**Background**

A small workshop builds mobility aids to order, each for one named customer. Some customers are elderly people who can still stand and walk but tire after a few minutes. They need a lower-limb walking exoskeleton: a powered frame worn on both legs that helps them out of a chair and around the house. About five will be built a year.

**Goals**

- Powered fore-and-aft assistance at both hips, knees and ankles: 29 N m continuous at each hip, 24 N m at each knee and ankle.
- When the wearer rises from a chair, 30% of the 80 N m that each knee needs, after the frame has lifted itself.
- Level walking at 40 steps a minute, for one hour on a charge.
- Assistance that follows the wearer's own effort.
- Travel: hip 100° forward and 20° back; knee straight to 95°; ankle 20° up and 25° down.
- Freedom to swing each leg 25° outward, turn it 30° either way, and tilt the sole 15°.

**Constraints**

- Wearer up to 80 kg. Hip-to-knee and knee-to-ankle lengths from 420 to 480 mm, each matched within 15 mm.
- Complete mass 22 kg or less.
- Width 720 mm or less, standing with the feet under the hips.
- The wearer must be able to sit on an armless chair without sitting on hard parts.
- Supply at 25.2 V nominal, to suit the workshop's chargers.
- A stop control in the wearer's reach, to ISO 13850, that stops every drive even if one of its circuits fails. After a stop or loss of power, the joints can still be moved by hand.
- Dry indoor use.
- Build cost of €18,000 or less for each frame.

## Design

**What the legs ask of the frame**

Rising from a chair sets the knee's peak. Half the waist unit plus one hip and thigh assembly is about 6.7 kg, acting some 0.31 m behind the knee: 6.7 × 9.81 × 0.31 = 20 N m. The wearer's share is 0.3 × 80 = 24 N m, so I need 44 N m for a few seconds.

Walking sets the speed. The fastest knee movement is 56° in a quarter stride. At 40 steps a minute that takes 0.75 s, or 75°/s on average. I allow twice the average, 150°/s. The hip's 38° needs 101°/s on the same rule.

**One chain outside each leg**

A frame behind the legs would be sat on, and one between them would collide, so a single chain runs down the outside from waist to shoe. Flexion is driven at hip, knee and ankle. Hip swivel, hip abduction and ankle roll run free between metal stops. Driving those too would mean six more motors against a tight mass limit and would give no assistance that the brief asks for.

**Getting the motors inside a doorway**

A motor on the knee's axis is the simplest drive. The joint lies 212 mm from the body's middle. Adding 30 mm of housing, 28 mm of bearings and a 101.5 mm gear motor gives 743 mm across both legs, over the limit. Short strain-wave units would fit, but six would take a large part of €18,000. A worm gear could lock after a power loss.

I lay a catalogue planetary gear motor along the bar and turn the corner with a 15:45 bevel pair. The widest point is then the hip motor's connector tab: 2 × (212 + 52 + 44) = 616 mm. All six drives share this layout.

**Torque through the drive**

- Hip: 0.174 N m × 243 × 0.72 × 0.96 = 29 N m rated, 58 peak, at 162°/s.
- Knee and ankle: 0.289 × 108 × 0.81 × 0.96 = 24 N m rated, 48 peak, at 207°/s. This drive would fall short at the hip.

At the hip's peak the planetary head delivers 58 / (3 × 0.96) = 20 N m. Its short-time rating must be confirmed when ordering. The pinion key bears on 12 × 1.5 mm, at 20,100 / 6 / 18 = 186 MPa.

The bevel teeth meet at a mean radius of 38.4 mm, so they carry 58 / 0.0384 = 1.5 kN. Two 30202 taper roller bearings, back to back, hold the joint shaft. Taken at the bearings' middles, the nearer one sees 1.5 × 30.2 / 13.3 = 3.4 kN from this force. A limp wearer's 100 N m on a stopped knee makes it 5.9 kN, under half the bearing's static rating of about 13 kN. A journal screwed to the motor shaft runs in a bush beyond the pinion, so the pinion isn't left overhanging.

**Feeling the wearer's effort**

Torque leaves the gear through a cup-shaped hub with a 1.5 mm wall. Two strain-gauge half bridges inside it read the torque. At 58 N m the wall carries 58,000 / (2π × 23.25² × 1.5) = 11 MPa in shear. An absolute sensor reads a magnet in each joint shaft, and films under heel and forefoot report the step.

**Adjustable bars**

Clamped round tubes could turn under side load. Instead, a 17.8 × 15 mm tongue slides in an 18 mm channel, and two M6 screws lock it in 20 mm steps. The thigh runs from 400 to 500 mm and the shank from 405 to 505. The tongue is weakest at a lock hole: 58,000 / 762 mm³ = 76 MPa, or 131 MPa at the stopped knee's 100 N m, against 276 MPa yield for 6061-T6.

**Waist and foot**

Hip torque returns through an 8 × 70 mm arm on each side. If all 58 N m twists it, shear is 58,000 / (70 × 8² / 3) = 39 MPa, against about 110 at yield. The arm is 5052-H32, which accepts a bend of 16 mm inside radius cold. Its screw holes lie only in its two clamped ends, and its strap slot is ahead of the hip's load.

The wearer's weight goes straight through a 6 mm foot plate to the floor. The plate's 72 mm neck carries the ankle torque: 48,000 / (72 × 6² / 3) = 56 MPa in shear, where 6061-T6 yields at about 160.

**Five a year**

No piece repays a mould or casting pattern. Housings, blocks, brackets and bars are milled from 6061-T6, with pocket radii that ordinary cutters reach. Both bearing seats are one through bore, split by a circlip, so they are cut together. Plates are laser-cut, pins and hubs turned, and electronics cases printed in PA12 powder. Belt and wraps are cloth-faced foam, held by webbing.

Gear motors, bevel gears, bearings, bushes, battery, buckles and switches are bought.

**Power, stopping and cables**

Seven cells in series, two in parallel, give 25.2 V and 6 Ah. One leg's motors draw about 320 W / 25.2 V / 0.75 = 17 A at rating. Both legs need 34 A, or 68 A at peak; the pack gives 40 A, or 70 A for five seconds. The boards take 1.4 A more and the 0.75 is assumed, so the controller must cap the drives' total current.

The stop button is on a corded hand unit. One contact opens the motor relays and the other removes the gate drivers' supply, so either stops all drives. The motors then brake into a resistor. There are no holding brakes, because the joints must stay movable. Instead, two relays on each knee's drive board close without power and short the motor's windings. A wearer who goes limp loads that motor with (80 + 20) × 0.81 × 0.96 / 108 = 0.72 N m, 2.5 times its rating, so the contacts carry about 2.5 × 6 = 15 A for a few seconds. They are rated for 10 A steady, and their short-time rating must be confirmed when ordering. So must that of the knee's planetary head, which then takes 100 × 0.96 / 3 = 32 N m, against 48 / (3 × 0.96) = 17 N m at the drive's own peak. Its pinion key then bears 32,000 / 6 / 18 = 296 MPa, so the yield strengths of key and pinion must be confirmed too. A polyurethane buffer softens the knee's straight stop.

One trunk cable runs down each leg, with loops at hip and knee. Drive boards sit behind the bars. The thigh case ends 69.5 mm behind the bar's middle, while the padded thigh there has a radius of at least 80 mm, so the case stays inside the thigh's outline.

**Assembly and service**

Each drive is built on its bar: bracket, gear motor, pinion, then the bearing block. Shims set first the bearings, then the gear mesh. The crown gear and calibrated hub follow, and the housing goes on last. The bars are joined at the wearer's length, then foot, cuffs, cases and straps are added, and the leg is hung from the waist. Belt, hand unit and cables follow. Two lock screws release a lower bar with its drive and everything below it, once leads and straps are free.

**Check against the brief**

- Continuous torque: to be tested. The motors give 29 and 24 N m by calculation, but the planetary heads' ratings must be confirmed.
- Rising: 48 − 20 = 28 N m for the wearer against 24; to be tested.
- 40 steps a minute: met on speed, 207°/s against 150 at the knee and 162 against 101 at the hip. A brisk walk is beyond these motors.
- One hour: 151 Wh allows a mean of 151 W; to be tested.
- Following the wearer's effort: to be tested.
- Driven travel: met. Hip 120° forward and 30° back, knee 0 to 110°, ankle 25° up and 30° down.
- Free travel: met. 30° outward, 45° turn each way, 21° sole tilt.
- Wearer's weight: met; 800 N passes directly to the floor.
- Leg lengths: met, within 10 mm.
- Mass: missed. My estimate is 24.5 kg against 22. Much of the ankle drive's work goes into moving the frame itself. I see no cheap cure: would the buyer accept the extra mass, or free ankles without their motors and bevel gears, which weigh 2 × 1.43 = 2.9 kg? That leaves 24.5 − 2.9 = 21.6 kg, but a collar in each crown gear's place, gear covers and lead sleeves add to it, so it must be weighed.
- Width: met, 616 mm, or 636 with the waist at its widest.
- Sitting: to be tested. The thigh cases lie only about 11 mm inside the padded thigh at their lower ends, and the thigh flattens on a seat. The cable loops can touch the seat, and the controller box keeps the wearer off the backrest.
- Supply: met, 25.2 V.
- Stop to ISO 13850, and joints movable without power: the button's yellow is missing, and the rest is to be tested. Without holding brakes, a half-risen wearer sinks back against motor braking only. The knee relays slow the sinking but let the knee be moved slowly by hand; this has to be tested with an 80 kg dummy before any wearer tries it, then in mid-stride by an able-bodied tester hung in an overhead harness. The hand unit parks behind the left hip, so the wearer's reach to it must be tried as well. ISO 13850 wants yellow behind the red button, but the hand case is black: it needs a yellow disc there.
- Dry indoor use: met, but the open greased gears can collect lint. They can also draw in a finger or clothing, so each bevel pair needs a printed PA12 cover, at a little more mass.
- Cost: not costed. Catalogue gear motors, one drive layout and mould-free processes serve it, but prices for all bought and made parts must be added up before release.

Two further weak spots remain. Holding the empty leg with its thigh level takes an estimated 33 N m, more than the hip's continuous rating, so the controller must limit how long it does this and then lower the leg. The motor leads hang in front of thigh and shank, where they can snag and cause a fall. They cross no joint, so they must be held flat along the bar in a closed fabric sleeve.

The model that follows doesn't yet have the yellow disc, the gear covers or the lead sleeves. The covers need a shape that lets the stops' heads pass, which swing within a few millimetres of the pinion. The sleeves must also take up the 100 mm by which each bar adjusts. Disc, covers and sleeves hold up the release, as do the tests of the knee relays: nobody but the tester in the harness should wear the frame until covers and sleeves are fitted and all three are tested. The mass awaits the buyer's answer.

design.py (build123d, millimetres) builds the pieces and their assembly, and ends with product, the parts list, where each made piece names the folder of its shop programs. Its other words: bodies: what moves as one, the first standing still; joins: how the copies of a body hold; joints: a tree, each at 0 in the pose drawn; stops: copies that meet at the end of a range; couples: gears, screws, belts and cables; cables: drawn only; order: each copy with the way it comes from, and how far; show: about six seconds of the product at work; bends: pressed aside as the other moves; carries: the load of its use; yearly: how many are made in a year; spec: the ratings, loads, sizes and flows of such a product; drives: what moves each axis; tools: tool points with their payload; balances: it walks, flies, swims or balances. Part 1 of 4:

FILE: design.py
"""EXO-LEGS basic lower-limb exoskeleton: two legs, each with three driven and three free axes.

Pieces are drawn for the wearer's left leg: x outward from the middle of the link bar, y backward, z up.
A drive's own frame has its origin on the joint axis and z toward the motor.
"""

import functools
import math
from collections import defaultdict
from typing import NamedTuple

from build123d import *


# Skeleton
HIP_X = 222  # middle of the waist to the swivel axis
PIVOT_X, PIVOT_Z = 10, 60  # abduction pin, from the hip axis
THIGH, SHANK = 440, 425
ROLL_X, ROLL_Z = -30, -36  # ankle roll pin, from the ankle axis
ROLL_HEIGHT = 54  # ankle roll pin over the floor
STANCE = {1: dict(swivel=2.5, abduction=-1.5, hip=3.5, knee=9), -1: dict(swivel=4, abduction=4.5, hip=10.5, knee=22)}
HIP_RANGE, KNEE_RANGE, ANKLE_RANGE = (-30, 120), (0, 110), (-30, 25)  # from the straight leg
HIP_STOPS, KNEE_STOPS, ANKLE_STOPS = (-32, 122), (-5, 112), (-33, 28)  # metal meets metal just past both ends of the controller's range

# Holes
PITCH = {2: 0.4, 3: 0.5, 4: 0.7, 5: 0.8, 6: 1}
CLEAR = {3: 3.4, 4: 4.5, 5: 5.5, 6: 6.6}
SUNK_HEAD = 2.24  # ISO 10642 head, in diameters
DRILL_POINT = 140
LEAD_IN = 0.5
DOWEL_SLIP = 0.03  # an ISO 8734 dowel is set in one piece with retaining compound, and slides in the others

# Link bars
BAR_T, BAR_W = 20, 40
BAR_FACE = BAR_T / 2
TONGUE_W, TONGUE_T, TONGUE_PLAY = 18, 15, 0.2  # the lower bar slides in the upper one
THIGH_BAR, SHANK_BAR = (-60, -270), (-52, -262)  # top and bottom, from the joint above
LOWER_BAR = (60, 122, 326)  # foot, shoulder and tip, from the joint below
SHOULDER_R = 6.5
LOCK_FIRST, LOCK_STEP, LOCK_COUNT, LOCK_SPAN = 172, 20, 8, 40  # thigh 400 to 500, shank 405 to 505; the screws always lie above the motors
THIGH_LOCK, SHANK_LOCK = -208, -201  # middle of the lock plate
LOCK_PLATE = (76, 30, 4)
SEAT_Z, TAIL_Z = 90, -78  # middle of a motor bracket's screws, and of the knee housing's
SEAT_GRID = (29, 30)
GROOVE_W, GROOVE_DEEP = 20, 2.5  # a strap passes under each bracket and plate
BAR_POCKET = (16, 44, 14)

# Motor brackets and bearing blocks
MOTOR_X, BRACKET_Z, BRACKET_T = 52, 56, 6
MOTOR_Z = BRACKET_Z + BRACKET_T
BRACKET_W, BRACKET_TOP, BRACKET_R = 84, 112, 13
HIP_REACH, LEG_REACH = 78, 84
ANKLE_RISE = 12  # the ankle's bar, bracket and motor stand this much further from their joint
GUSSET_T, GUSSET_R = 3, 8.5
SHAFT_HOLE = 18
KEEL_X, KEEL_BACK, KEEL_R = (20, 29), 6, 6.5  # the keel's tip, how far up the bracket's corner it ends, and its root
HIP_BRACKET_BEVEL = 4  # its edges pass the abduction pin's washer
BLOCK_X, BLOCK_W = (50, 78), 76
BLOCK_KNEE, BLOCK_NOSE = 4, (24, -22)  # where its chamfers begin, and their end's width and place
BLOCK_SCREWS = [(x, side * y) for x, y in ((62, 33.5), (72, 31)) for side in (-1, 1)]
BLOCK_DOWELS = [(66, side * 25) for side in (-1, 1)]
FLANK_HOLES = [(57, z) for z in (25, 41)]  # two spare M3 holes in one flank of a hip's block
NOTCH_W, NOTCH_Z, NOTCH_DEEP, POCKET_R = 40, 29, 21, 5.5  # room for the pinion
STEADY_X, STEADY_W, STEADY_Z = 42, 20, 18.5  # the boss that steadies the pinion's free end
STEADY_BUSH, STEADY_DEEP, JOURNAL_L, SHAFT_THREAD = (12, 14, 7, 20), 7.5, 12, 10  # flanged composite bush in an H7 hole
WING_Y, WING_Z = (23, 35), (11, 38)
BEARING = (15, 35, 11.75)  # taper roller bearing 30202, two back to back
BEARING_BORE = BEARING[1] + 0.02  # H7, near its upper limit: retaining compound fixes the outer rings, so that they can't float with the circlip
SHIM = (21, 15, 0.5)  # DIN 988, in packs of 0.1 to 1.2 by steps of 0.05: one sets the bearings and one the gears' backlash
CUP_W, CUP_BORE, CONE_W, CONE_RIBS = 10, (27.2, 31.8), 11, (20.4, 25)  # its outer ring, and its inner ring
SEAL_T = 0.3  # a steel ring holds in each bearing's grease
CIRCLIP_T, CIRCLIP_GROOVE, CIRCLIP_SLOT = 1.5, 37, 1.6  # DIN 472 35 x 1.5 between the outer rings, so that both seats are one bore
CIRCLIP_B, CIRCLIP_LUG, CIRCLIP_GAP, CIRCLIP_HOLE = 3.4, 5.4, 6.8, 2.5
BEARING_SEAT = BEARING[2] + SEAL_T

# Bevel pair: module 2, 15 and 45 teeth, 20 degrees
MODULE, PINION_TEETH, CROWN_TEETH, TOOTH_FACE, PRESSURE = 2, 15, 45, 14, 20
TOOTH_SHIFT, BACKLASH = 0.35, 0.16
BEVEL_RATIO = CROWN_TEETH / PINION_TEETH
PINION_HUB, PINION_BACK, PINION_SET = 23, 55, 50.5
CROWN_BACK, CROWN_WEB, CROWN_HUB = 31, 35, 42
HUB_D, HUB_X = 48, (-5, 19)
HUB_BORE, HUB_FLOOR, HUB_FLANGE = 45, 9, (62, 7)  # the hub is a cup, and its thin wall is the only way from the gear to the housing
FLANGE_CIRCLE, FLANGE_SCREWS, LEAD_HOLE = 54, 6, 9
GROMMET = (LEAD_HOLE + 0.1, 2.5, 6)  # it is slit, and goes round the gauges' lead once the plug has passed
GAUGE = (6, 6, 0.4)  # two half bridges face each other inside that wall: torque adds, forces and bending cancel
BOLT_CIRCLE, GEAR_DOWEL, DOWEL_GRIP = 30, (5, 16), 7.5
SHAFT_HEAD, SHAFT_SEAT, SLIDE_FIT = (19, 5), 4.5, 0.03
SHAFT_END = HUB_X[1] - SHAFT_SEAT + 1  # short of its seat's floor, so that the end screw clamps the whole stack
SPACER_D, SPACER_BORE = 20, 15.1
MAGNET, MAGNET_SEAT, GLUE_GAP = (6, 2.5), (10, 4), 0.05  # an aluminium carrier keeps the magnet off the shaft's steel: 58 mT at the sensor
CAP = (60, 26, 7)
CAP_ROOM, CAP_SCREW, CAP_NOTCH = (38, 21, 5.5), (24.5, 7), 8.5
SENSOR_BOARD = (37, 20, 1)


class Motor(NamedTuple):
    """A flat brushless motor on a planetary head, to the maker's catalogue."""
    d: float
    long: float
    pilot: tuple
    circle: float
    screw: int
    ring: tuple
    rotor: tuple
    ratio: int
    efficiency: float
    torque: float
    rpm: int
    watts: int
    head_grams: int
    motor_grams: int


HIP_MOTOR = Motor(42, 70, (28, 2), 35, 4, (45, 1.6), (43, 19), 81, 0.72, 0.174, 6600, 120, 460, 150)
LEG_MOTOR = Motor(52, 65, (32, 3), 40, 5, (66, 7), (60, 26), 36, 0.81, 0.289, 3740, 100, 620, 355)
BEVEL_EFFICIENCY, PEAK_TORQUE = 0.96, 60
HEAD_FLANGE, HEAD_ADAPTER, MOTOR_NECK, MOTOR_THREAD = 12, 5, 3, 9
OUTPUT = (12, 26, 15)  # shaft, its length, its collar
KEY, KEY_Z, KEY_SUNK, KEY_ROOM = (16, 4, 4), 46, 2.5, 1.8  # DIN 6885 A
MOTOR_TAB, MOTOR_SOCKET = (44, 26), (14, 22, 9)

# Joint housings
HOUSING_X, HOUSING_Y = (-10, 30), 40
HOUSING_TOP, ANKLE_TOP, ANKLE_BOTTOM = 44, 38, -48
HOUSING_BEVEL, KNEE_BEVEL = 20, 14
TAIL_END, TAIL_STEP, TAIL_REAR, TAIL_TAPER = -100, -50, 22, -72
WINDOW, WINDOW_X = 54, 6
WALL, ROOF, HOUSING_FLOOR = 4, 6, HUB_X[0] - HOUSING_X[0]
BOSS_D, BOSS_X = HUB_BORE - 0.1, 0  # the pilot in the hub's mouth
LUG_W, LUG_R, HIP_LUG_TOP = 30, 12, 15
CLIP_AT = (25, 31)
HIP_STOP_X, HIP_STOP_Z, HIP_STOP_Y, HIP_STOP_LEG = -6, 24, (-32, -48), 12
HIP_STOP_SCREWS, HIP_STOP_SEAT, STOP_CLEAR = [(7, 34), (23, 34)], -36.5, 1
STOP_X, STOP_SCREW_X, GEAR_ROOM = (13, 39), 25, 47
KNEE_STOP, KNEE_STOP_SCREWS = (-40, -20, 4), (-28, -4)  # y of its front, of its head's end and of its tail's, and of its screws
ANKLE_STOP, ANKLE_STOP_SCREWS, ANKLE_STOP_TOP, STOP_SEAT = (-44, -28, 10), (-34, 3), 50, 6
STOP_NOSE, STOP_TAPER = 6, 6
BUFFER, BUFFER_ROOM = (16, 6, 8), 20  # a polyurethane ring meets the knee's bracket when the leg is straight, and takes 3 J before the brass does
HEEL_R, HIP_HEEL, KNEE_HEEL, ANKLE_HEEL = 8.5, 27, 36, (36, 46)  # y of the lands behind the housings, which end the other way

# Free pivots
FORK_W, FORK_GAP, FORK_T = 48, 32.4, 40  # the gap leaves 0.2 to each bush's flange
FORK_LEAD_IN = 1
FORK_BRIDGE, FORK_TOP = 17, 44  # from the abduction pin
PIN_D, PIN_HEAD, PIN_WASHER = 10, (16, 2.5), (22, 2.5)
PIN_SOCKET = (5.1, 4.5)  # a 5 mm key holds each pin while its screw is turned
PIN_FLOAT = 0.2  # the washer seats on the pin's end and leaves the cheeks free
PIN_BUSH, SWIVEL_BUSH = (10, 12, 10, 18), (15, 17, 9, 23)  # bore, outside, length, flange; sold oversize for an H7 hole
BUSH_FLANGE = 1
SWIVEL_D, SWIVEL_HEAD, SWIVEL_SEAT, SWIVEL_PLAY = 15, (24, 4), 14, 0.3  # the head apart
SWIVEL_SINK = (25, 4.2)
SWIVEL_TRAVEL, SWIVEL_STOP_R, SWIVEL_SLOT = 45, 16, (5.5, 4)
STOP_PIN = (5, 12)  # its diameter, and its depth in the fork
ANKLE_FORK_TOP, ANKLE_BRIDGE, ANKLE_FLARE, ANKLE_FORK_R, ANKLE_SEAT = 20, -20, (-18, -28, -34, -26), 8.5, -20
FOOT_LUG_L, FOOT_LUG_GAP, FOOT_SCREWS = 52, 15.5, (13, 38)
ABDUCTION = math.degrees(math.asin((PIVOT_Z - HOUSING_TOP - LUG_R) / (FORK_T / 2 - LUG_R)))
ADDUCTION = math.degrees(math.asin(FORK_BRIDGE / math.hypot(LUG_R, HIP_LUG_TOP)) - math.atan2(HIP_LUG_TOP, LUG_R))
ANKLE_ROLL = math.degrees(math.asin(FOOT_LUG_GAP / math.hypot(LUG_R, LUG_R))) - 45

# Feet, from the roll pin
PLATE_X, PLATE_Y, PLATE_T, PLATE_R, TREAD_T, TREAD_RIM = (-142, -16), (-180, 62), 6, 8, 3, 2
PLATE_EAR, EAR_R = (LUG_R + 1, 36), 10  # all of the ankle's torque passes this neck
SHOE_STRAP_Y, SHOE_STRAP_W, SHOE_SLOT_X = -56, 50, (-133, -36)
SLOT_W = PLATE_T  # a laser's slot is as wide as the plate is thick
SPARE_SLOTS = [(SHOE_SLOT_X[0], y, 40) for y in (-114, 28)]
INSTEP, SHOE_LAP = (-66, 63, 42), 55  # middle of the shoe strap's arch, its height over the floor, its radius; degrees that each half runs past the top
SOLE_PADS, SOLE_PAD_D, SOLE_FILM = [(-79, 34), (-79, -130)], 25, (8, 0.4)

# Waist frame
TOE_IN = 15
WAIST_Z = PIVOT_Z + FORK_TOP + BUSH_FLANGE
WAIST_PLATE_X, WAIST_LUG_X, WAIST_W, WAIST_LUG_T, WAIST_H, WAIST_R = (-23, -15), 19, 44, 22, 85, 12
WAIST_SCREWS = [(y, z) for y in (-12, 12) for z in (31, 73)]
ARM_T, ARM_Z, ARM_FRONT, ARM_R, ARM_END, ARM_SLOT = 8, (118, 188), -38, 20, 84, (8, 8, 40)
ARM_HOLES_X, ARM_HOLES_Z, ARM_SCREWS_X = (95, 105, 115, 125), (133, 173), (105, 125)  # the waist can be set 20 wider
BACK_Y, BACK_T, BACK_WING, BACK_W, BACK_BOTTOM = 95, 8, 149, 120, 44
BACK_TAIL = (70, 4)  # its width and its end: it carries the brake resistor under the box, and takes its heat
BACK_WINDOW, BACK_WINDOW_Z = (76, 44), 88  # it lies below the band that the hips twist
BELT_SCREWS, BOX_SCREWS = (96, 70), (60, 124)

# Controller box and drive cases
BOX, BOX_Z, SHELL, SHELL_R = (160, 52, 160), 116, 2, 6
BATTERY, BATTERY_Z, BATTERY_R, CRADLE_H = (132, 44, 72), 155, 9, 24  # two rows of seven upright 18650 cells, and their protection board behind them
MASTER_BOARD, MASTER_AT, MASTER_LIFT = (136, 70, 1.6), (0, 80.5), 8
MASTER_HOLES, BOARD_HOLE = [(0, 10), *[(x, y) for x in (-63, 63) for y in (-30.5, 30.5)]], 3.2
FUSE_AT, FUSE_PEG = (29, 28), 2.4  # each leg's fuse holder, one to each side
CORD_AT, SWITCH_AT, JACK_AT, GLAND_X, PORT_Y, GLAND_HOLE = 76, 96, 66, 56, 28, 12.3
RESISTOR, RESISTOR_FOOT, RESISTOR_HOLES, RESISTOR_TAG = (50, 15, 16), (11, 29.5, 2.5), (39.7, 21.4), 11
RESISTOR_Z, THERMAL_FUSE, THERMAL_FUSE_X = 19, (8.5, 7.5, 3.5), 16
POST_D, PILOT_D, POST_DEEP, LID_RIB, PRINT_PLAY = 8, 2.4, 10, 5, 0.3
DRIVE_BOARD, DRIVE_HOLES, DRIVE_LIFT = (40, 80, 1.6), (31, 38), 4.5
CASE_X, CASE_Y, CASE_FOOT, CASE_WINDOW = (-9, 11), (4.5, 49.5), 9, 34
CASE_SCREW_X, CASE_SCREW_Z = 2.5, 22
CLIP_PAD, CLIP_PAD_AT, CLIP_PILOT = (10, 6), (24, 8), 3.1  # a boss for the trunk's clip near each end of a case
BOARD_STEP = DRIVE_BOARD[1] + 2
POWER_SOCKETS = {"Power": -9.5, "Motor": 7.5}  # across a drive board's end
SOCKET_PINS, SOCKET_PIN, SOCKET_HOLE, SOCKET_BACK = {"Power": (-2.5, 2.5), "Motor": (-3.5, 0, 3.5)}, (1.5, 5.5), 1.9, 13.3  # the last: from the mouth to the pins
DRIVE_PLUGS = {"hall": (-12.8, -11.2), "angle": (-1.2, -11.2), "bus": (11.7, -11.2), "torque": (-5, -18.4), "sole": (5, -18.4)}
MASTER_PLUGS = {"battery": (9, 28), "leg": (43, -28), "bus": (52, -17.5), "hand unit": (-50, 25), "switch": (56, 20), "charger": (56, 11), "brake": (0, -27)}  # the first three are pairs, one to each side
SENSOR_PLUG, LAMP_AT, LAMP_HOLE = 15.5, (0, -37), 3
RELAY, RELAY_AT = (14, 13, 10.5), (10.5, -31)  # one stands to each side of the lamp on a knee's drive board
THIGH_CASE, SHANK_CASE = -199, -146

HAND_UNIT, HAND_AT, HAND_OFF, HAND_DROP = (42, 36, 100), 141, 12, 42  # its size, its place on the arm, its distance from the arm, and from the arm's top
HAND_KEYS, HAND_LAMP, HAND_POSTS = (58, 78), 42, (31, 89)
HAND_CLIP, HAND_PIP, HAND_PIP_AT = (12, 2.4, 28), (5, 1), 20  # its pip snaps into a hole in the wing's tip, which carries no load

# Cuffs, wraps and webbing lie taut on the wearer, without folds
WEB, WEB_W, BAND_W, SLEEVE_W, NECK_W, TAB_W = 1.5, 25, 40, 44, 18, 40
EYE_R, FOLD_R, TAIL = 2.4, 6, 4
LOOSE_END, TONGUE_END = 1.75, 12  # a tongue's end comes back over it from the buckle's ladder lock, up to this angle past the limb's front
WRAP_T, WRAP_GAP, WRAP_LAP = 5, 4, 60  # a wrap opens between the legs, where a flap laps its edges inside, in degrees
THIGH_WRAP = ((-111, 0), (-158, 95), (-322, 76))  # axis; height and radius of its top, and of its bottom
SHIN_WRAP = ((-97, 0), (-135, 61), (-340, 50))
CUFF_Z, CUFF_SCREWS, CUFF_BLOCK = 148, 28, (44, 16)
CUFF_T, CUFF_W, CUFF_ARC, THIGH_CUFF, SHIN_CUFF = 4, 54, 80, 16, 28  # the last two: how far each stands off its bar
STRAP_TAIL, STRAP_TAIL_AT, STRAP_TAIL_SWING = (150, 32), -22, {1: 18, -1: 36}
BELT_T, BELT_Z, BELT_HEM = 5, (6, 190), 50
BELT_SPACER, BELT_PLATE, BELT_WINDOW = (8, 4.3, 4), (120, 94, 4), (68, 46)  # a plate squeezes the belt on the back plate, down to these spacers
LUMBAR_PAD = (140, 120, 5)
BELT_SIDE, BELT_FRONT, BELT_FLAT = (81, -5, 100), (-122, 273), 4  # side arcs' middle and radius; front and its radius
FLAP_Z, FLAP_T, FLAP_ARC, QUILT = (16, 112), 2, (18, 12), 0.4  # the seam draws the flap into the padding
WAIST_STRAP_Z, WAIST_BAND_W, WAIST_WEB_W = 145, 58, 38
WAIST_BAND_START, WAIST_ANCHOR_END, WAIST_BUCKLE_AT = 20, 40, (5, 24)
LEAD_PLUG, HALL_PLUG = (10, 10, 22), (10, 7, 20)
POWER_PLUG, MOTOR_PLUG, PLUG_NOSE, SOCKET_WALL, PLUG_GRIP = (10, 5.2, 9), (11.6, 5.2, 9), 6, 0.8, 0.02  # XT30 and MR30


class Buckle(NamedTuple):
    """A side-release buckle for webbing of that width."""
    strap: float
    w: float
    h: float
    long: float
    socket: float
    slot: float
    bar: float
    wall: float
    ring: float


LEG_BUCKLE = Buckle(25, 31, 8, 49, 31, 3.5, 3.2, 1.4, 6)
WAIST_BUCKLE = Buckle(38, 43.5, 8.5, 63, 41, 4, 4, 1.5, 7.5)


class Strap(NamedTuple):
    """A strap round the leg: its link, height, the limb's middle and radius, where the black tongue ends, its slope and its band's width."""
    link: str
    z: float
    centre: tuple
    radius: float
    lap: float
    slope: float = 0
    width: float = BAND_W


def wrap_radius(wrap, z):
    _, (top, wide), (bottom, narrow) = wrap
    return narrow + (wide - narrow) * (z - bottom) / (top - bottom)


ANKLE_SEAT_Z = SEAT_Z + ANKLE_RISE - SHANK
STRAPS = {
    "Upper thigh": Strap("thigh", -SEAT_Z, (-115, -4), 93, 12, -12),
    "Middle thigh": Strap("thigh", THIGH_LOCK, THIGH_WRAP[0], wrap_radius(THIGH_WRAP, THIGH_LOCK + WEB_W / 2), 50),
    "Lower thigh": Strap("thigh", SEAT_Z - THIGH, (-116, -6), 67, 12, -4),
    "Upper shin": Strap("shank", TAIL_Z, (-100, 0), 60, 10),
    "Middle shin": Strap("shank", SHANK_LOCK, SHIN_WRAP[0], wrap_radius(SHIN_WRAP, SHANK_LOCK + WEB_W / 2), 12),
    "Lower shin": Strap("shank", ANKLE_SEAT_Z, SHIN_WRAP[0], wrap_radius(SHIN_WRAP, ANKLE_SEAT_Z), 12, 0, WEB_W),
}

OUT, IN, REAR, FRONT, UP, DOWN = (1, 0, 0), (-1, 0, 0), (0, 1, 0), (0, -1, 0), (0, 0, 1), (0, 0, -1)


# ---------------------------------------------------------------- features

class Holes(NamedTuple):
    """Holes of one kind (drill, tap, ream, bore, recess, or a bore's second lead-in), made from the side `way`. mouth: diameter of the countersink or lead-in."""
    kind: str
    way: tuple
    at: list
    d: float
    depth: float
    through: bool = False
    mouth: float = 0


def clearance(way, at, size, depth, sunk=False):
    return Holes("drill", way, at, CLEAR[size], depth, True, SUNK_HEAD * size * sunk)


def drilled_size(holes):
    """Diameter and full depth of the drill that comes before a tap or a reamer."""
    if holes.kind == "tap":
        return holes.d - PITCH[holes.d], holes.depth + 2 * PITCH[holes.d]
    return (round(holes.d - 0.2, 1), holes.depth + 0.7) if holes.kind == "ream" else (holes.d, holes.depth)


def cut_holes(*groups):
    for holes in groups:
        r, depth = holes.d / 2, holes.depth
        section = [(0, 0), *([(holes.mouth / 2, 0), (r, r - holes.mouth / 2)] if holes.mouth else [(r, 0)]), (r, -depth)]
        if not holes.through and holes.kind in ("tap", "ream"):
            core, deep = drilled_size(holes)
            section += [(core / 2, -depth), (core / 2, -deep), (0, -deep - core / 2 / math.tan(math.radians(DRILL_POINT / 2)))]
        else:
            section += [(0, -depth)]
        add([Plane(at, z_dir=holes.way) * turned(tuple(section)) for at in holes.at], mode=Mode.SUBTRACT)


@functools.cache
def turned(section):
    """A section of (radius, height) points, revolved about z."""
    with BuildPart(mode=Mode.PRIVATE) as piece:
        with BuildSketch(Plane.XZ):
            Polygon(*section, align=None)
        revolve(axis=Axis.Z)
    return piece.part


def outline(*corners):
    """A sketch through (u, v) corners; a third number rounds that corner."""
    with BuildSketch(mode=Mode.PRIVATE) as sketch:
        Polygon(*[corner[:2] for corner in corners], align=None)
        for u, v, radius in (corner for corner in corners if len(corner) == 3):
            fillet(sketch.vertices().sort_by_distance((u, v, 0))[0], radius)
    return sketch.sketch


def oblong(u0, u1, v0, v1, radius=0):
    return outline(*[(u, v, radius) if radius else (u, v) for u, v in ((u0, v0), (u1, v0), (u1, v1), (u0, v1))])


def along_x(sketch, x0, x1, mode=Mode.ADD):
    """Extrudes a sketch of (y, z)."""
    extrude(Plane.YZ.offset(x0) * sketch, amount=x1 - x0, dir=OUT, mode=mode)


def along_y(sketch, y0, y1, mode=Mode.ADD):
    """Extrudes a sketch of (x, z)."""
    extrude(Plane.XZ.offset(-y0) * sketch, amount=y1 - y0, dir=REAR, mode=mode)


def along_z(sketch, z0, z1, mode=Mode.ADD):
    """Extrudes a sketch of (x, y)."""
    extrude(Plane.XY.offset(z0) * sketch, amount=z1 - z0, dir=UP, mode=mode)


def disc(d, at=(0, 0)):
    with BuildSketch(mode=Mode.PRIVATE) as sketch:
        with Locations(at):
            Circle(d / 2)
    return sketch.sketch


def other_hand(piece):
    with BuildPart() as twin:
        mirror(piece, about=Plane.XZ)
    return twin.part


def grid(across, along, middle=(0, 0)):
    return [(middle[0] + i * across / 2, middle[1] + j * along / 2) for i in (-1, 1) for j in (-1, 1)]


def polar(radius, degrees):
    return Vector(radius * math.cos(math.radians(degrees)), radius * math.sin(math.radians(degrees)))


def cross(circle):
    """Four screws on a bolt circle, at 45 degrees."""
    return grid(circle / math.sqrt(2), circle / math.sqrt(2))


def ring_section(outside, bore, length, edge=0.3):
    ro, ri = outside / 2, bore / 2
    return (ri + edge, 0), (ro - edge, 0), (ro, edge), (ro, length - edge), (ro - edge, length), (ri + edge, length), (ri, length - edge), (ri, edge)


# ---------------------------------------------------------------- link bars

def seat_screws(x, z):
    return [(x, y, height) for y, height in grid(*SEAT_GRID, (0, z))]


def bar_groove(z):
    return oblong(-BAR_W, BAR_W, z - GROOVE_W / 2, z + GROOVE_W / 2)


def case_screws(boards):
    """How far a drive case's two screws lie from its middle."""
    reach = (boards - 1) * BOARD_STEP / 2 + CASE_SCREW_Z
    return -reach, reach


class UpperBar(NamedTuple):
    ends: tuple
    seat: float
    lock: float
    case: float
    boards: int

    @property
    def holes(self):
        return [
            Holes("tap", OUT, seat_screws(BAR_FACE, self.seat), 5, 12),
            clearance(OUT, [(BAR_FACE, 0, self.lock + side * LOCK_SPAN / 2) for side in (-1, 1)], 6, BAR_T - TONGUE_T),
            *[Holes("tap", way, [(CASE_SCREW_X, way[1] * BAR_W / 2, self.case + z) for z in case_screws(self.boards)], 4, (BAR_W - TONGUE_W) / 2, True) for way in (REAR, FRONT)],  # either edge may be the rear one
        ]

    @property
    def face(self):
        return oblong(-BAR_W / 2, BAR_W / 2, self.ends[1], self.ends[0])

    @property
    def channel(self):
        return oblong(-TONGUE_W / 2, TONGUE_W / 2, self.ends[1] - BAR_T, self.ends[0] + BAR_T)


THIGH_UPPER = UpperBar(THIGH_BAR, -SEAT_Z, THIGH_LOCK, THIGH_CASE, 2)
SHANK_UPPER = UpperBar(SHANK_BAR, TAIL_Z, SHANK_LOCK, SHANK_CASE, 1)


def upper_bar(bar):
    with BuildPart() as piece:
        along_x(bar.face, -BAR_FACE, BAR_FACE)
        along_x(bar.channel, -BAR_FACE, TONGUE_T - BAR_FACE, Mode.SUBTRACT)
        for z in (bar.seat, bar.lock):
            along_x(bar_groove(z), BAR_FACE - GROOVE_DEEP, BAR_FACE, Mode.SUBTRACT)
        cut_holes(*bar.holes)
    return piece.part


def make_thigh_bar():
    return upper_bar(THIGH_UPPER)


def make_shank_bar():
    return upper_bar(SHANK_UPPER)


CUFF_HOLES = [side * CUFF_SCREWS / 2 for side in (-1, 1)]
LOWER_BAR_HOLES = [
    Holes("tap", OUT, seat_screws(BAR_FACE, SEAT_Z), 5, 12),
    Holes("tap", IN, [(-BAR_FACE, 0, LOCK_FIRST + k * LOCK_STEP) for k in range(LOCK_COUNT)], 6, TONGUE_T, True),
    Holes("tap", IN, [(-BAR_FACE, 0, CUFF_Z + z) for z in CUFF_HOLES], 4, TONGUE_T, True),
]


def lower_bar_outline():
    foot, shoulder, tip = LOWER_BAR
    wide, slim = BAR_W / 2, (TONGUE_W - TONGUE_PLAY) / 2
    return outline((-wide, foot), (wide, foot), (wide, shoulder), (slim, shoulder, SHOULDER_R), (slim, tip, 3), (-slim, tip, 3), (-slim, shoulder, SHOULDER_R), (-wide, shoulder))


def lower_bar_step():
    return oblong(-BAR_W, BAR_W, LOWER_BAR[1], LOWER_BAR[2] + BAR_T)


def lower_bar_pocket():
    w, h, _ = BAR_POCKET
    return oblong(-w / 2, w / 2, SEAT_Z - h / 2, SEAT_Z + h / 2, SHOULDER_R)


def make_lower_bar():
    with BuildPart() as bar:
        along_x(lower_bar_outline(), -BAR_FACE, BAR_FACE)
        along_x(lower_bar_step(), TONGUE_T - BAR_FACE, BAR_FACE, Mode.SUBTRACT)
        along_x(bar_groove(SEAT_Z), BAR_FACE - GROOVE_DEEP, BAR_FACE, Mode.SUBTRACT)
        along_x(lower_bar_pocket(), -BAR_FACE, BAR_POCKET[2] - BAR_FACE, Mode.SUBTRACT)
        cut_holes(*LOWER_BAR_HOLES)
    return bar.part


def make_lock_plate():
    long, wide, thick = LOCK_PLATE
    with BuildPart() as plate:
        with BuildSketch():
            RectangleRounded(long, wide, 3)
            with GridLocations(LOCK_SPAN, 0, 2, 1):
                Circle(CLEAR[6] / 2, mode=Mode.SUBTRACT)
        extrude(amount=thick)
    return plate.part


# ---------------------------------------------------------------- motor brackets and bearing block

class Keel(NamedTuple):
    """A V under a motor bracket, whose flanks meet the housing's stops flat. land: from the joint axis to a flank's plane."""
    deep: float
    wide: float
    flank: float
    land: float


class Bracket(NamedTuple):
    motor: Motor
    reach: float
    gussets: bool
    rise: float = 0
    keel: Keel = None
    bevel: float = 0

    @property
    def holes(self):
        pilot, pilot_h = self.motor.pilot
        return [  # the pilot and the bolt circle are those of the planetary head
            Holes("bore", UP, [(MOTOR_X, 0, MOTOR_Z)], pilot, pilot_h + 0.2, False, pilot + 2 * LEAD_IN),
            Holes("recess", UP, [(MOTOR_X, 0, MOTOR_Z)], SHAFT_HOLE, BRACKET_T, True),
            clearance(UP, [(x, y, MOTOR_Z) for x, y in BLOCK_SCREWS], 4, BRACKET_T, sunk=True),
            clearance(DOWN, [(MOTOR_X + x, y, BRACKET_Z) for x, y in cross(self.motor.circle)], self.motor.screw, BRACKET_T, sunk=True),
            Holes("ream", DOWN, [(x, y, BRACKET_Z) for x, y in BLOCK_DOWELS], 4 + DOWEL_SLIP, BRACKET_T, True, 4.6),
            clearance(OUT, seat_screws(BAR_FACE + BRACKET_T, SEAT_Z), 5, BRACKET_T, sunk=True),
        ]

    @property
    def profile(self):
        leg = BAR_FACE + BRACKET_T
        inside = [] if self.gussets else [(leg, MOTOR_Z, BRACKET_R - BRACKET_T)]
        return outline((BAR_FACE, BRACKET_Z, BRACKET_R), (self.reach, BRACKET_Z), (self.reach, MOTOR_Z), *inside, (leg, BRACKET_TOP), (BAR_FACE, BRACKET_TOP))

    @property
    def pocket(self):
        leg, half, end = BAR_FACE + BRACKET_T, BRACKET_W / 2 - GUSSET_T, self.reach + BAR_T
        return outline((leg, -half, GUSSET_R), (end, -half), (end, half), (leg, half, GUSSET_R))


HIP_KEEL = Keel(6, 34, -HIP_STOPS[0], HOUSING_Y)
ANKLE_KEEL = Keel(8, 48, ANKLE_STOPS[1], ANKLE_STOP_TOP)
HIP_BRACKET = Bracket(HIP_MOTOR, HIP_REACH, True, keel=HIP_KEEL, bevel=HIP_BRACKET_BEVEL)
KNEE_BRACKET = Bracket(LEG_MOTOR, LEG_REACH, False)
ANKLE_BRACKET = Bracket(LEG_MOTOR, LEG_REACH, True, ANKLE_RISE, ANKLE_KEEL)


def keel_corners(bracket):
    """The keel from the side, from the bracket's corner to the keel's outer face."""
    tip = BRACKET_Z - bracket.keel.deep
    return (BAR_FACE, BRACKET_Z + KEEL_BACK), (KEEL_X[0], tip), (KEEL_X[1], tip)


def keel_waste(bracket):
    """What is cut away under the bracket to leave the keel's flanks."""
    keel, tip = bracket.keel, BRACKET_Z - bracket.keel.deep
    way = polar(1, keel.flank)
    near, far = (((z + bracket.rise) * way.X - keel.land) / way.Y for z in (tip, BRACKET_Z))
    half = (near, tip), (far, BRACKET_Z, KEEL_R), (BRACKET_W, BRACKET_Z), (BRACKET_W, 0)
    return outline(*half[::-1], *[(-y, *rest) for y, *rest in half])


def motor_bracket(bracket):
    with BuildPart() as piece:
        along_y(bracket.profile, -BRACKET_W / 2, BRACKET_W / 2)
        if bracket.keel:
            top = BRACKET_Z + BRACKET_R
            along_y(outline(*keel_corners(bracket), (KEEL_X[1], top), (BAR_FACE, top)), -bracket.keel.wide / 2, bracket.keel.wide / 2)
            along_x(keel_waste(bracket), BAR_FACE, KEEL_X[1], Mode.SUBTRACT)
        for side in (-1, 1) if bracket.bevel else ():
            edge = side * BRACKET_W / 2
            along_x(outline((edge, BRACKET_Z), (edge, BRACKET_Z + bracket.bevel), (edge - side * bracket.bevel, BRACKET_Z)), BAR_FACE, bracket.reach, Mode.SUBTRACT)
        if bracket.gussets:
            along_z(bracket.pocket, MOTOR_Z, BRACKET_TOP, Mode.SUBTRACT)
        cut_holes(*bracket.holes)
    return piece.part


def make_hip_bracket():
    return motor_bracket(HIP_BRACKET)


def make_knee_bracket():
    return motor_bracket(KNEE_BRACKET)


def make_ankle_bracket():
    return motor_bracket(ANKLE_BRACKET)


CAP_SCREWS = [(side * CAP_SCREW[0], CAP_SCREW[1]) for side in (-1, 1)]
SHOULDER_X = (BLOCK_X[0] + BEARING_SEAT, BLOCK_X[0] + BEARING_SEAT + CIRCLIP_T)  # the circlip's faces


def block_holes(rise):
    return [
        Holes("bore", IN, [(BLOCK_X[0], 0, 0)], BEARING_BORE, BLOCK_X[1] - BLOCK_X[0], True, BEARING[1] + 2 * LEAD_IN),
        Holes("lead-in", OUT, [(BLOCK_X[1], 0, 0)], BEARING_BORE, 2 * LEAD_IN, True, BEARING[1] + 2 * LEAD_IN),
        Holes("tap", OUT, [(BLOCK_X[1], y, z) for y, z in CAP_SCREWS], 3, 7.5),
        Holes("bore", UP, [(MOTOR_X, 0, NOTCH_Z)], STEADY_BUSH[1], STEADY_DEEP, False, STEADY_BUSH[1] + 2 * LEAD_IN),
        Holes("tap", UP, [(x, y, BRACKET_Z + rise) for x, y in BLOCK_SCREWS], 4, 12),
        Holes("ream", UP, [(x, y, BRACKET_Z + rise) for x, y in BLOCK_DOWELS], 4 + DOWEL_SLIP, 7, False, 4.6),
    ]


def block_outline(rise):
    half, top, (nose, end) = BLOCK_W / 2, BRACKET_Z + rise, BLOCK_NOSE
    return outline((-nose / 2, end), (nose / 2, end), (half, BLOCK_KNEE), (half, top), (-half, top), (-half, BLOCK_KNEE))


def block_pockets(rise):
    """Room for the pinion, and a pocket to each side of it."""
    (near, far), (low, high), over = WING_Y, WING_Z, BRACKET_Z + rise + BAR_T
    notch = outline((-NOTCH_W / 2, NOTCH_Z, POCKET_R), (NOTCH_W / 2, NOTCH_Z, POCKET_R), (NOTCH_W / 2, over), (-NOTCH_W / 2, over))
    return [notch, *[oblong(*sorted((side * near, side * far)), low, high + rise, POCKET_R) for side in (-1, 1)]]


def steady_outline():
    return oblong(-STEADY_W / 2, STEADY_W / 2, STEADY_Z, NOTCH_Z)


HIP_BLOCK_HOLES = [Holes("tap", FRONT, [(x, -BLOCK_W / 2, z) for x, z in FLANK_HOLES], 3, 5)]


def bearing_block(rise, more=()):
    with BuildPart() as block:
        along_x(block_outline(rise), *BLOCK_X)
        along_x(steady_outline(), STEADY_X, BLOCK_X[0])
        for pocket in block_pockets(rise):
            along_x(pocket, BLOCK_X[0], BLOCK_X[0] + NOTCH_DEEP, Mode.SUBTRACT)
        cut_holes(*block_holes(rise), *more)
        along_x(disc(CIRCLIP_GROOVE), SHOULDER_X[0], SHOULDER_X[0] + CIRCLIP_SLOT, Mode.SUBTRACT)
    return block.part


def make_bearing_block():
    return bearing_block(0)


def make_hip_block():
    return bearing_block(0, HIP_BLOCK_HOLES)


def make_ankle_block():
    return bearing_block(ANKLE_RISE)


CAP_HOLES = [clearance(OUT, [(BLOCK_X[1] + CAP[2], y, z) for y, z in CAP_SCREWS], 3, CAP[2], sunk=True)]


def cap_outline():
    return oblong(-CAP[0] / 2, CAP[0] / 2, -CAP[1] / 2, CAP[1] / 2, 6)


def cap_rooms():
    """The sensor's room, and the way out for its lead, with their depths."""
    long, wide, deep = CAP_ROOM
    return [(oblong(-long / 2, long / 2, -wide / 2, wide / 2, 2.5), deep), (oblong(-CAP[0] / 2 - CAP_NOTCH, CAP[0] / 2 + CAP_NOTCH, -CAP_NOTCH / 2, CAP_NOTCH / 2), deep - SENSOR_BOARD[2])]


def make_sensor_cap():
    """Carries the angle sensor over the shaft's magnet."""
    with BuildPart() as cap:
        along_x(cap_outline(), BLOCK_X[1], BLOCK_X[1] + CAP[2])
        for room, deep in cap_rooms():
            along_x(room, BLOCK_X[1], BLOCK_X[1] + deep, Mode.SUBTRACT)
        cut_holes(*CAP_HOLES)
    return cap.part


# ---------------------------------------------------------------- turned pieces, along z

SHAFT_L = SHOULDER_X[1] + BEARING_SEAT - SHAFT_END
SHAFT_STEP = BLOCK_X[0] - SHAFT_END - 1  # the bearing seat begins here
SHAFT_HOLES = [Holes("tap", DOWN, [(0, 0, 0)], 6, 16.5, False, 7), Holes("recess", UP, [(0, 0, SHAFT_L + SHAFT_HEAD[1])], *MAGNET_SEAT)]
CARRIER = (MAGNET_SEAT[0] - GLUE_GAP, MAGNET_SEAT[1])
CARRIER_RECESS = Holes("recess", UP, [(0, 0, CARRIER[1])], MAGNET[0] + GLUE_GAP, MAGNET[1])


def headed_section(d, long, head, edge=LEAD_IN):
    """A pin from its tip at z = 0 to the top of its head."""
    r, (across, high) = d / 2, head
    return (0, 0), (r - edge, 0), (r, edge), (r, long), (across / 2, long), (across / 2, long + high - edge), (across / 2 - edge, long + high), (0, long + high)


def shaft_section():
    slim, seat = headed_section(BEARING[0] - SLIDE_FIT, SHAFT_STEP, SHAFT_HEAD), headed_section(BEARING[0], SHAFT_L, SHAFT_HEAD)
    return *slim[:4], (BEARING[0] / 2, SHAFT_STEP + LEAD_IN), *seat[3:]


def make_joint_shaft():
    with BuildPart() as shaft:
        add(turned(shaft_section()))
        cut_holes(*SHAFT_HOLES)
    return shaft.part


def make_magnet_carrier():
    across, high = CARRIER
    with BuildPart() as carrier:
        along_z(disc(across), 0, high)
        chamfer(carrier.edges().filter_by(GeomType.CIRCLE), LEAD_IN)
        cut_holes(CARRIER_RECESS)
    return carrier.part


GEAR_SPACER = (SPACER_D, SPACER_BORE, BLOCK_X[0] - CROWN_WEB - SHIM[2])
INNER_SPACER = (SPACER_D, SPACER_BORE, CIRCLIP_T + 2 * (BEARING[2] - CONE_W) - SHIM[2])  # shims of 0.45 to 1.15 fill the bearings' gap of 2.94 to 3.64, and the last hundredths are lapped off
PIVOT_WASHER = (PIN_WASHER[0], CLEAR[6], PIN_WASHER[1])
PINION_JOURNAL = (OUTPUT[0] - SLIDE_FIT, CLEAR[4], JOURNAL_L)  # lengthens the gear motor's shaft into the block's bush
LONG_JOURNAL = (*PINION_JOURNAL[:2], JOURNAL_L + ANKLE_RISE)


def make_gear_spacer():
    return turned(ring_section(*GEAR_SPACER))


def make_inner_spacer():
    return turned(ring_section(*INNER_SPACER))


def make_pivot_washer():
    return turned(ring_section(*PIVOT_WASHER))


def make_pinion_journal():
    return turned(ring_section(*PINION_JOURNAL, LEAD_IN))


def make_long_pinion_journal():
    return turned(ring_section(*LONG_JOURNAL, LEAD_IN))


HUB_L = HUB_X[1] - HUB_X[0]
FLANGE_TAPS = [tuple(polar(FLANGE_CIRCLE / 2, 360 * k / FLANGE_SCREWS))[:2] for k in range(FLANGE_SCREWS)]
FLANGE_DOWELS = [(0, side * FLANGE_CIRCLE / 2) for side in (-1, 1)]
HUB_HOLES = [
    clearance(DOWN, [(x, y, 0) for x, y in cross(BOLT_CIRCLE)], 6, HUB_FLOOR),
    Holes("ream", DOWN, [(BOLT_CIRCLE / 2, 0, 0)], GEAR_DOWEL[0] + DOWEL_SLIP, HUB_FLOOR, True, GEAR_DOWEL[0] + 0.6),
    Holes("tap", UP, [(x, y, HUB_L) for x, y in FLANGE_TAPS], 4, HUB_FLANGE[1], True),
    Holes("ream", UP, [(x, y, HUB_L) for x, y in FLANGE_DOWELS], 4 + DOWEL_SLIP, HUB_FLANGE[1], True, 4.6),
]


def make_drive_hub():
    """Its floor lies on the crown gear, at z = 0, and its flange on the housing."""
    wall, rim, bore, seat, neck, edge = HUB_D / 2, HUB_FLANGE[0] / 2, HUB_BORE / 2, BEARING[0] / 2, HUB_L - HUB_FLANGE[1], LEAD_IN
    outside = (wall - edge, 0), (wall, edge), (wall, neck), (rim, neck), (rim, HUB_L - edge), (rim - edge, HUB_L)
    cup = (bore + edge, HUB_L), (bore, HUB_L - edge), (bore, HUB_FLOOR), (CLEAR[6] / 2, HUB_FLOOR)
    shaft_seat = (CLEAR[6] / 2, SHAFT_SEAT), (seat, SHAFT_SEAT), (seat, edge), (seat + edge, 0)
    with BuildPart() as hub:
        add(turned((*outside, *cup, *shaft_seat)))
        cut_holes(*HUB_HOLES)
    return hub.part


PIVOT_PIN = (PIN_D - SLIDE_FIT, FORK_W + PIN_FLOAT, PIN_HEAD)
SWIVEL_PIN = (SWIVEL_D - SLIDE_FIT, SWIVEL_SEAT + 2 * BUSH_FLANGE + WAIST_LUG_T - SWIVEL_SINK[1] + SWIVEL_PLAY, SWIVEL_HEAD)
PIN_THREAD = Holes("tap", DOWN, [(0, 0, 0)], 6, 14, False, 7)


def socket_hole(size):
    """It is drilled deeper than the hexagon, to take the broach's chips."""
    _, long, (_, high) = size
    return Holes("recess", UP, [(0, 0, long + high)], PIN_SOCKET[0] + 0.1, PIN_SOCKET[1] + 2)


def headed_pin(size):
    (flats, deep), hole = PIN_SOCKET, socket_hole(size)
    with BuildPart() as pin:
        add(turned(headed_section(*size)))
        cut_holes(PIN_THREAD, hole)
        with BuildSketch(Plane(hole.at[0])):
            RegularPolygon(flats / 2, 6, major_radius=False)
        extrude(amount=-deep, mode=Mode.SUBTRACT)
    return pin.part


def make_pivot_pin():
    return headed_pin(PIVOT_PIN)


def make_swivel_pin():
    return headed_pin(SWIVEL_PIN)


# ---------------------------------------------------------------- joint housings and their stops

def lead_hole(x, depth):
    """The torque gauges' lead and its plug pass on the joint's axis."""
    return Holes("drill", IN, [(x, 0, 0)], LEAD_HOLE, depth, True, LEAD_HOLE + 2)


def fork_dowel(way, depth, through):
    return Holes("ream", way, [(HOUSING_X[0], 0, BOLT_CIRCLE / 2)], GEAR_DOWEL[0] + DOWEL_SLIP, depth, through, GEAR_DOWEL[0] + 0.6)


BOSS_T = BOSS_X - HOUSING_X[0]
FLANGE_HOLES = [
    clearance(IN, [(HOUSING_X[0], y, z) for z, y in FLANGE_TAPS], 4, HOUSING_FLOOR, sunk=True),
    Holes("ream", IN, [(HOUSING_X[0], y, z) for z, y in FLANGE_DOWELS], 4 + DOWEL_SLIP, HOUSING_FLOOR, True, 4.6),
    lead_hole(HOUSING_X[0], BOSS_T),
]


def stop_height(y, angle, reach=BRACKET_Z):
    """Height at y of a plane that lies `reach` from the joint axis, and has come `angle` forward of level above it."""
    return (reach + y * math.sin(math.radians(angle))) / math.cos(math.radians(angle))


def housing_window():
    return oblong(-HOUSING_Y - BAR_T, HOUSING_Y + BAR_T, -WINDOW / 2, WINDOW / 2)


def housing_room(*corners):
    """The pocket for the hub."""
    return outline(*[(*corner, POCKET_R) for corner in corners])


def flange_seat(room):
    """The pocket's floor, round the pilot."""
    with BuildSketch(mode=Mode.PRIVATE) as seat:
        add(room)
        Circle(BOSS_D / 2, mode=Mode.SUBTRACT)
    return seat.sketch


def hollow_housing(room):
    along_x(room, BOSS_X, HOUSING_X[1], Mode.SUBTRACT)
    along_x(flange_seat(room), HUB_X[0], BOSS_X, Mode.SUBTRACT)
    along_x(housing_window(), WINDOW_X, HOUSING_X[1], Mode.SUBTRACT)


ROOM_Y = HOUSING_Y - WALL
LUG_TOP = PIVOT_Z + HIP_LUG_TOP
HIP_HOUSING_HOLES = [
    *FLANGE_HOLES,
    Holes("ream", FRONT, [(PIVOT_X, -LUG_W / 2, PIVOT_Z)], PIN_BUSH[1], LUG_W, True, PIN_BUSH[1] + 2 * LEAD_IN),
    Holes("tap", FRONT, [(x, HIP_STOP_Y[0], z) for x, z in HIP_STOP_SCREWS], 3, 9),
    Holes("tap", UP, [(*CLIP_AT, HOUSING_TOP)], 4, ROOF + 2, True),
]


def hip_outline(top=HOUSING_TOP):
    """The keel meets the land under its rear corner at the end of extension."""
    y, z, bevel, land = HOUSING_Y, HOUSING_TOP, HOUSING_BEVEL, -HIP_KEEL.land
    return outline((-y, top), (-y, bevel - z), (bevel - y, -z), (y - bevel, -z), (HIP_HEEL, land, HEEL_R), (y, land), (y, top))


def hip_room():
    y, z, bevel, front = ROOM_Y, HOUSING_TOP - WALL, HOUSING_BEVEL - 2, HIP_STOP_Y[0] + 12
    return housing_room((front, HOUSING_TOP - ROOF), (front, HIP_STOP_Z + 2), (-y, HIP_STOP_Z - 12), (-y, bevel - z), (bevel - y, -z), (y - bevel, -z), (y, bevel - z), (y, HOUSING_TOP - ROOF))


def hip_lug_profile():
    """Its square inner corner ends adduction against the fork's bridge."""
    return outline((PIVOT_X - LUG_R, HOUSING_TOP), (PIVOT_X + LUG_R, HOUSING_TOP), (PIVOT_X + LUG_R, LUG_TOP, LUG_R), (PIVOT_X - LUG_R, LUG_TOP))


def hip_rebate():
    return oblong(HOUSING_X[0] - BAR_T, HOUSING_X[1] + BAR_T, HIP_STOP_Z, HOUSING_TOP + BAR_T)


@functools.cache
def make_hip_housing_left():
    with BuildPart() as housing:
        along_x(hip_outline(), *HOUSING_X)
        along_y(hip_lug_profile(), -LUG_W / 2, LUG_W / 2)
        hollow_housing(hip_room())
        along_y(hip_rebate(), -HOUSING_Y, HIP_STOP_Y[0], Mode.SUBTRACT)
        cut_holes(*HIP_HOUSING_HOLES)
    return housing.part


def make_hip_housing_right():
    return other_hand(make_hip_housing_left())


KNEE_HOUSING_HOLES = [
    *FLANGE_HOLES,
    clearance(OUT, seat_screws(HOUSING_X[1], TAIL_Z), 5, HOUSING_X[1] - BAR_FACE),
    Holes("tap", UP, [(STOP_SCREW_X, y, HOUSING_TOP) for y in KNEE_STOP_SCREWS], 3, 2 * ROOF, True),
]


def knee_outline():
    """The bracket's rear edge lies flat on its heel at the end of flexion."""
    y, z = HOUSING_Y, HOUSING_TOP
    heel = [(at, stop_height(at, -KNEE_STOPS[1])) for at in (KNEE_HEEL, y)]
    return outline((-y, z), (-y, TAIL_END), (TAIL_REAR, TAIL_END), (TAIL_REAR, TAIL_TAPER, 10), *heel, (y, z - KNEE_BEVEL), (y - KNEE_BEVEL, z))


def knee_room():
    y, top, bottom = ROOM_Y, HOUSING_TOP - 2 * ROOF, TAIL_STEP + WALL
    return housing_room((-y, top), (-y, bottom), (y - KNEE_BEVEL, bottom), (y, bottom + KNEE_BEVEL), (y, top))


def knee_step():
    return oblong(-HOUSING_Y - BAR_T, HOUSING_Y + BAR_T, TAIL_END - BAR_T, TAIL_STEP)


def tail_pocket():
    return oblong(-ROOM_Y, -BAR_W / 2 - 2, TAIL_END + WALL, TAIL_STEP - WALL, POCKET_R)

@functools.cache
def make_knee_housing_left():
    with BuildPart() as housing:
        along_x(knee_outline(), *HOUSING_X)
        hollow_housing(knee_room())
        along_x(knee_step(), HOUSING_X[0], BAR_FACE, Mode.SUBTRACT)
        along_x(tail_pocket(), BAR_FACE, HOUSING_X[1] - WALL, Mode.SUBTRACT)
        cut_holes(*KNEE_HOUSING_HOLES)
    return housing.part


def make_knee_housing_right():
    return other_hand(make_knee_housing_left())


ANKLE_HOUSING_HOLES = [
    *FLANGE_HOLES,
    Holes("tap", IN, [(HOUSING_X[0], y, z) for y, z in cross(BOLT_CIRCLE)], 6, BOSS_T, True),
    fork_dowel(IN, BOSS_T, True),
    Holes("tap", UP, [(STOP_SCREW_X, y, ANKLE_TOP) for y in ANKLE_STOP_SCREWS], 3, ANKLE_TOP - WINDOW / 2, True),
]


def ankle_outline():
    """The keel meets the heel on its top when the toes are furthest down."""
    y, (near, far) = HOUSING_Y, ANKLE_HEEL
    land = [(at, stop_height(at, ANKLE_STOPS[0] + ANKLE_KEEL.flank, ANKLE_KEEL.land)) for at in (far, near)]
    return outline((-y, ANKLE_TOP), (-y, ANKLE_BOTTOM), (y, ANKLE_BOTTOM), (y, ANKLE_TOP - (far - y), HEEL_R), (far, ANKLE_TOP), *land, (near - HEEL_R, ANKLE_TOP, HEEL_R))


def ankle_room():
    y, top, bottom = ROOM_Y, ANKLE_TOP - 5, ANKLE_BOTTOM + WALL
    return housing_room((16 - y, top), (-y, top - 16), (-y, bottom), (y, bottom), (y, top))


@functools.cache
def make_ankle_housing_left():
    with BuildPart() as housing:
        along_x(ankle_outline(), *HOUSING_X)
        hollow_housing(ankle_room())
        cut_holes(*ANKLE_HOUSING_HOLES)
    return housing.part


def make_ankle_housing_right():
    return other_hand(make_ankle_housing_left())


HIP_STOP_ANGLE = 180 - HIP_STOPS[1]
HIP_STOP_HOLES = [
    Holes("recess", FRONT, [(x, -HIP_KEEL.land, z) for x, z in HIP_STOP_SCREWS], 6.5, HIP_STOP_SEAT + HIP_KEEL.land),
    clearance(FRONT, [(x, HIP_STOP_SEAT, z) for x, z in HIP_STOP_SCREWS], 3, HIP_STOP_Y[0] - HIP_STOP_SEAT),
]


def hip_stop_section(front=-HIP_KEEL.land, bottom=HIP_STOP_Z):
    """The keel meets its upright face, and the housing backs it; its top is bevelled clear of the bracket."""
    back, knuckle = HIP_STOP_Y[0], stop_height(front, HIP_STOP_ANGLE, BRACKET_Z - STOP_CLEAR)
    crest = front + (HOUSING_TOP - knuckle) / math.tan(math.radians(HIP_STOP_ANGLE))
    return outline((back, bottom), (back, HOUSING_TOP), (crest, HOUSING_TOP), (front, knuckle), (front, bottom))


def hip_gear_room():
    with BuildSketch(mode=Mode.PRIVATE) as room:
        add(oblong(HIP_STOP_Y[1], 0, 0, HOUSING_TOP))
        Circle(GEAR_ROOM, mode=Mode.INTERSECT)
    return room.sketch


def hip_guard_section():
    """The leg that reaches down over the crown gear's teeth."""
    with BuildSketch(mode=Mode.PRIVATE) as guard:
        add(hip_stop_section(HIP_STOP_Y[1], HIP_STOP_LEG))
        add(hip_gear_room(), mode=Mode.SUBTRACT)
    return guard.sketch


@functools.cache
def make_hip_stop_left():
    with BuildPart() as stop:
        along_x(hip_stop_section(), HIP_STOP_X, HOUSING_X[1])
        along_x(hip_guard_section(), HOUSING_X[1], STOP_X[1])
        cut_holes(*HIP_STOP_HOLES)
    return stop.part


def make_hip_stop_right():
    return other_hand(make_hip_stop_left())


def stop_outline(front, neck, back):
    """From above: a head that reaches over the crown gear's teeth, and a tail that passes the pinion."""
    (inner, outer), tail = STOP_X, HOUSING_X[1]
    return outline((inner, front), (outer, front, STOP_NOSE), (outer, neck, STOP_NOSE), (tail, neck + STOP_TAPER, SHOULDER_R), (tail, back, 2), (inner, back, 2))


KNEE_STOP_TOP = stop_height(KNEE_STOP[0], -KNEE_STOPS[0])  # its front edge meets the bracket
BUFFER_SEAT = BRACKET_Z - BUFFER[2]
KNEE_STOP_HOLES = [
    *[Holes("recess", UP, [(STOP_SCREW_X, y, KNEE_STOP_TOP)], d, KNEE_STOP_TOP - BUFFER_SEAT) for y, d in zip(KNEE_STOP_SCREWS, (BUFFER_ROOM, 6.5))],
    clearance(UP, [(STOP_SCREW_X, y, BUFFER_SEAT) for y in KNEE_STOP_SCREWS], 3, BUFFER_SEAT - HOUSING_TOP),
]


@functools.cache
def make_knee_stop_left():
    """The buffer stands round its front screw's head, with room to bulge."""
    with BuildPart() as stop:
        along_z(stop_outline(*KNEE_STOP), HOUSING_TOP, KNEE_STOP_TOP)
        cut_holes(*KNEE_STOP_HOLES)
    return stop.part


def make_knee_stop_right():
    return other_hand(make_knee_stop_left())


ANKLE_STOP_HOLES = [
    Holes("recess", UP, [(STOP_SCREW_X, y, ANKLE_STOP_TOP) for y in ANKLE_STOP_SCREWS], 6.5, ANKLE_STOP_TOP - ANKLE_TOP - STOP_SEAT),
    clearance(UP, [(STOP_SCREW_X, y, ANKLE_TOP + STOP_SEAT) for y in ANKLE_STOP_SCREWS], 3, STOP_SEAT),
]


@functools.cache
def make_ankle_stop_left():
    """The keel meets its level top."""
    with BuildPart() as stop:
        along_z(stop_outline(*ANKLE_STOP), ANKLE_TOP, ANKLE_STOP_TOP)
        cut_holes(*ANKLE_STOP_HOLES)
    return stop.part


def make_ankle_stop_right():
    return other_hand(make_ankle_stop_left())


# ---------------------------------------------------------------- free pivots

def pin_holes(x, z):
    return Holes("ream", REAR, [(x, FORK_W / 2, z)], PIN_D, FORK_W, True, PIN_D + 2 * LEAD_IN)


def fork_slot():
    return oblong(-2 * FORK_T, FORK_T, -FORK_GAP / 2, FORK_GAP / 2)


def fork_mouth(z):
    """The lead-in between the cheeks, whose ends lie at z."""
    half = FORK_GAP / 2
    return outline((-half - FORK_LEAD_IN, z), (half + FORK_LEAD_IN, z), (half, z + FORK_LEAD_IN), (-half, z + FORK_LEAD_IN))


SWIVEL_STOP = polar(SWIVEL_STOP_R, 180 - TOE_IN)
HIP_FORK_HOLES = [
    pin_holes(0, 0),
    Holes("bore", UP, [(0, 0, FORK_TOP)], SWIVEL_D, SWIVEL_SEAT, False, SWIVEL_D + 2 * LEAD_IN),
    Holes("ream", UP, [(SWIVEL_STOP.X, side * SWIVEL_STOP.Y, FORK_TOP) for side in (-1, 1)], STOP_PIN[0] + DOWEL_SLIP, STOP_PIN[1], False, STOP_PIN[0] + 0.6),
    clearance(DOWN, [(0, 0, FORK_BRIDGE)], 6, FORK_TOP - FORK_BRIDGE - SWIVEL_SEAT, sunk=True),
]


def hip_fork_profile():
    """Its round outer corner ends abduction on the housing's top."""
    half = FORK_T / 2
    return outline((-half, -LUG_R, LUG_R), (half, -LUG_R, LUG_R), (half, FORK_TOP), (-half, FORK_TOP))


def make_hip_fork():
    with BuildPart() as fork:
        along_y(hip_fork_profile(), -FORK_W / 2, FORK_W / 2)
        along_z(fork_slot(), -LUG_R, FORK_BRIDGE, Mode.SUBTRACT)
        along_x(fork_mouth(-LUG_R), -FORK_T, FORK_T, Mode.SUBTRACT)
        cut_holes(*HIP_FORK_HOLES)
    return fork.part


ANKLE_FORK_X = HOUSING_X[0] - BAR_T
ANKLE_FORK_HOLES = [
    pin_holes(ROLL_X, ROLL_Z),
    Holes("recess", IN, [(ANKLE_FORK_X - 2, y, z) for y, z in cross(BOLT_CIRCLE)], 11, ANKLE_SEAT - ANKLE_FORK_X + 2),
    clearance(OUT, [(HOUSING_X[0], y, z) for y, z in cross(BOLT_CIRCLE)], 6, HOUSING_X[0] - ANKLE_SEAT),
    fork_dowel(OUT, GEAR_DOWEL[1] - DOWEL_GRIP + 1, False),
    lead_hole(ANKLE_FORK_X, HOUSING_X[0] - ANKLE_FORK_X),
]


def ankle_fork_profile():
    """The square ends of its cheeks end the roll on the foot lug."""
    (a, b, c, d), face, end = ANKLE_FLARE, HOUSING_X[0], ROLL_Z - LUG_R
    return outline((face, ANKLE_FORK_TOP), (ANKLE_FORK_X, ANKLE_FORK_TOP), (ANKLE_FORK_X, a, ANKLE_FORK_R), (ROLL_X - LUG_R, b), (ROLL_X - LUG_R, end), (ROLL_X + LUG_R, end), (ROLL_X + LUG_R, c, ANKLE_FORK_R), (face, d))
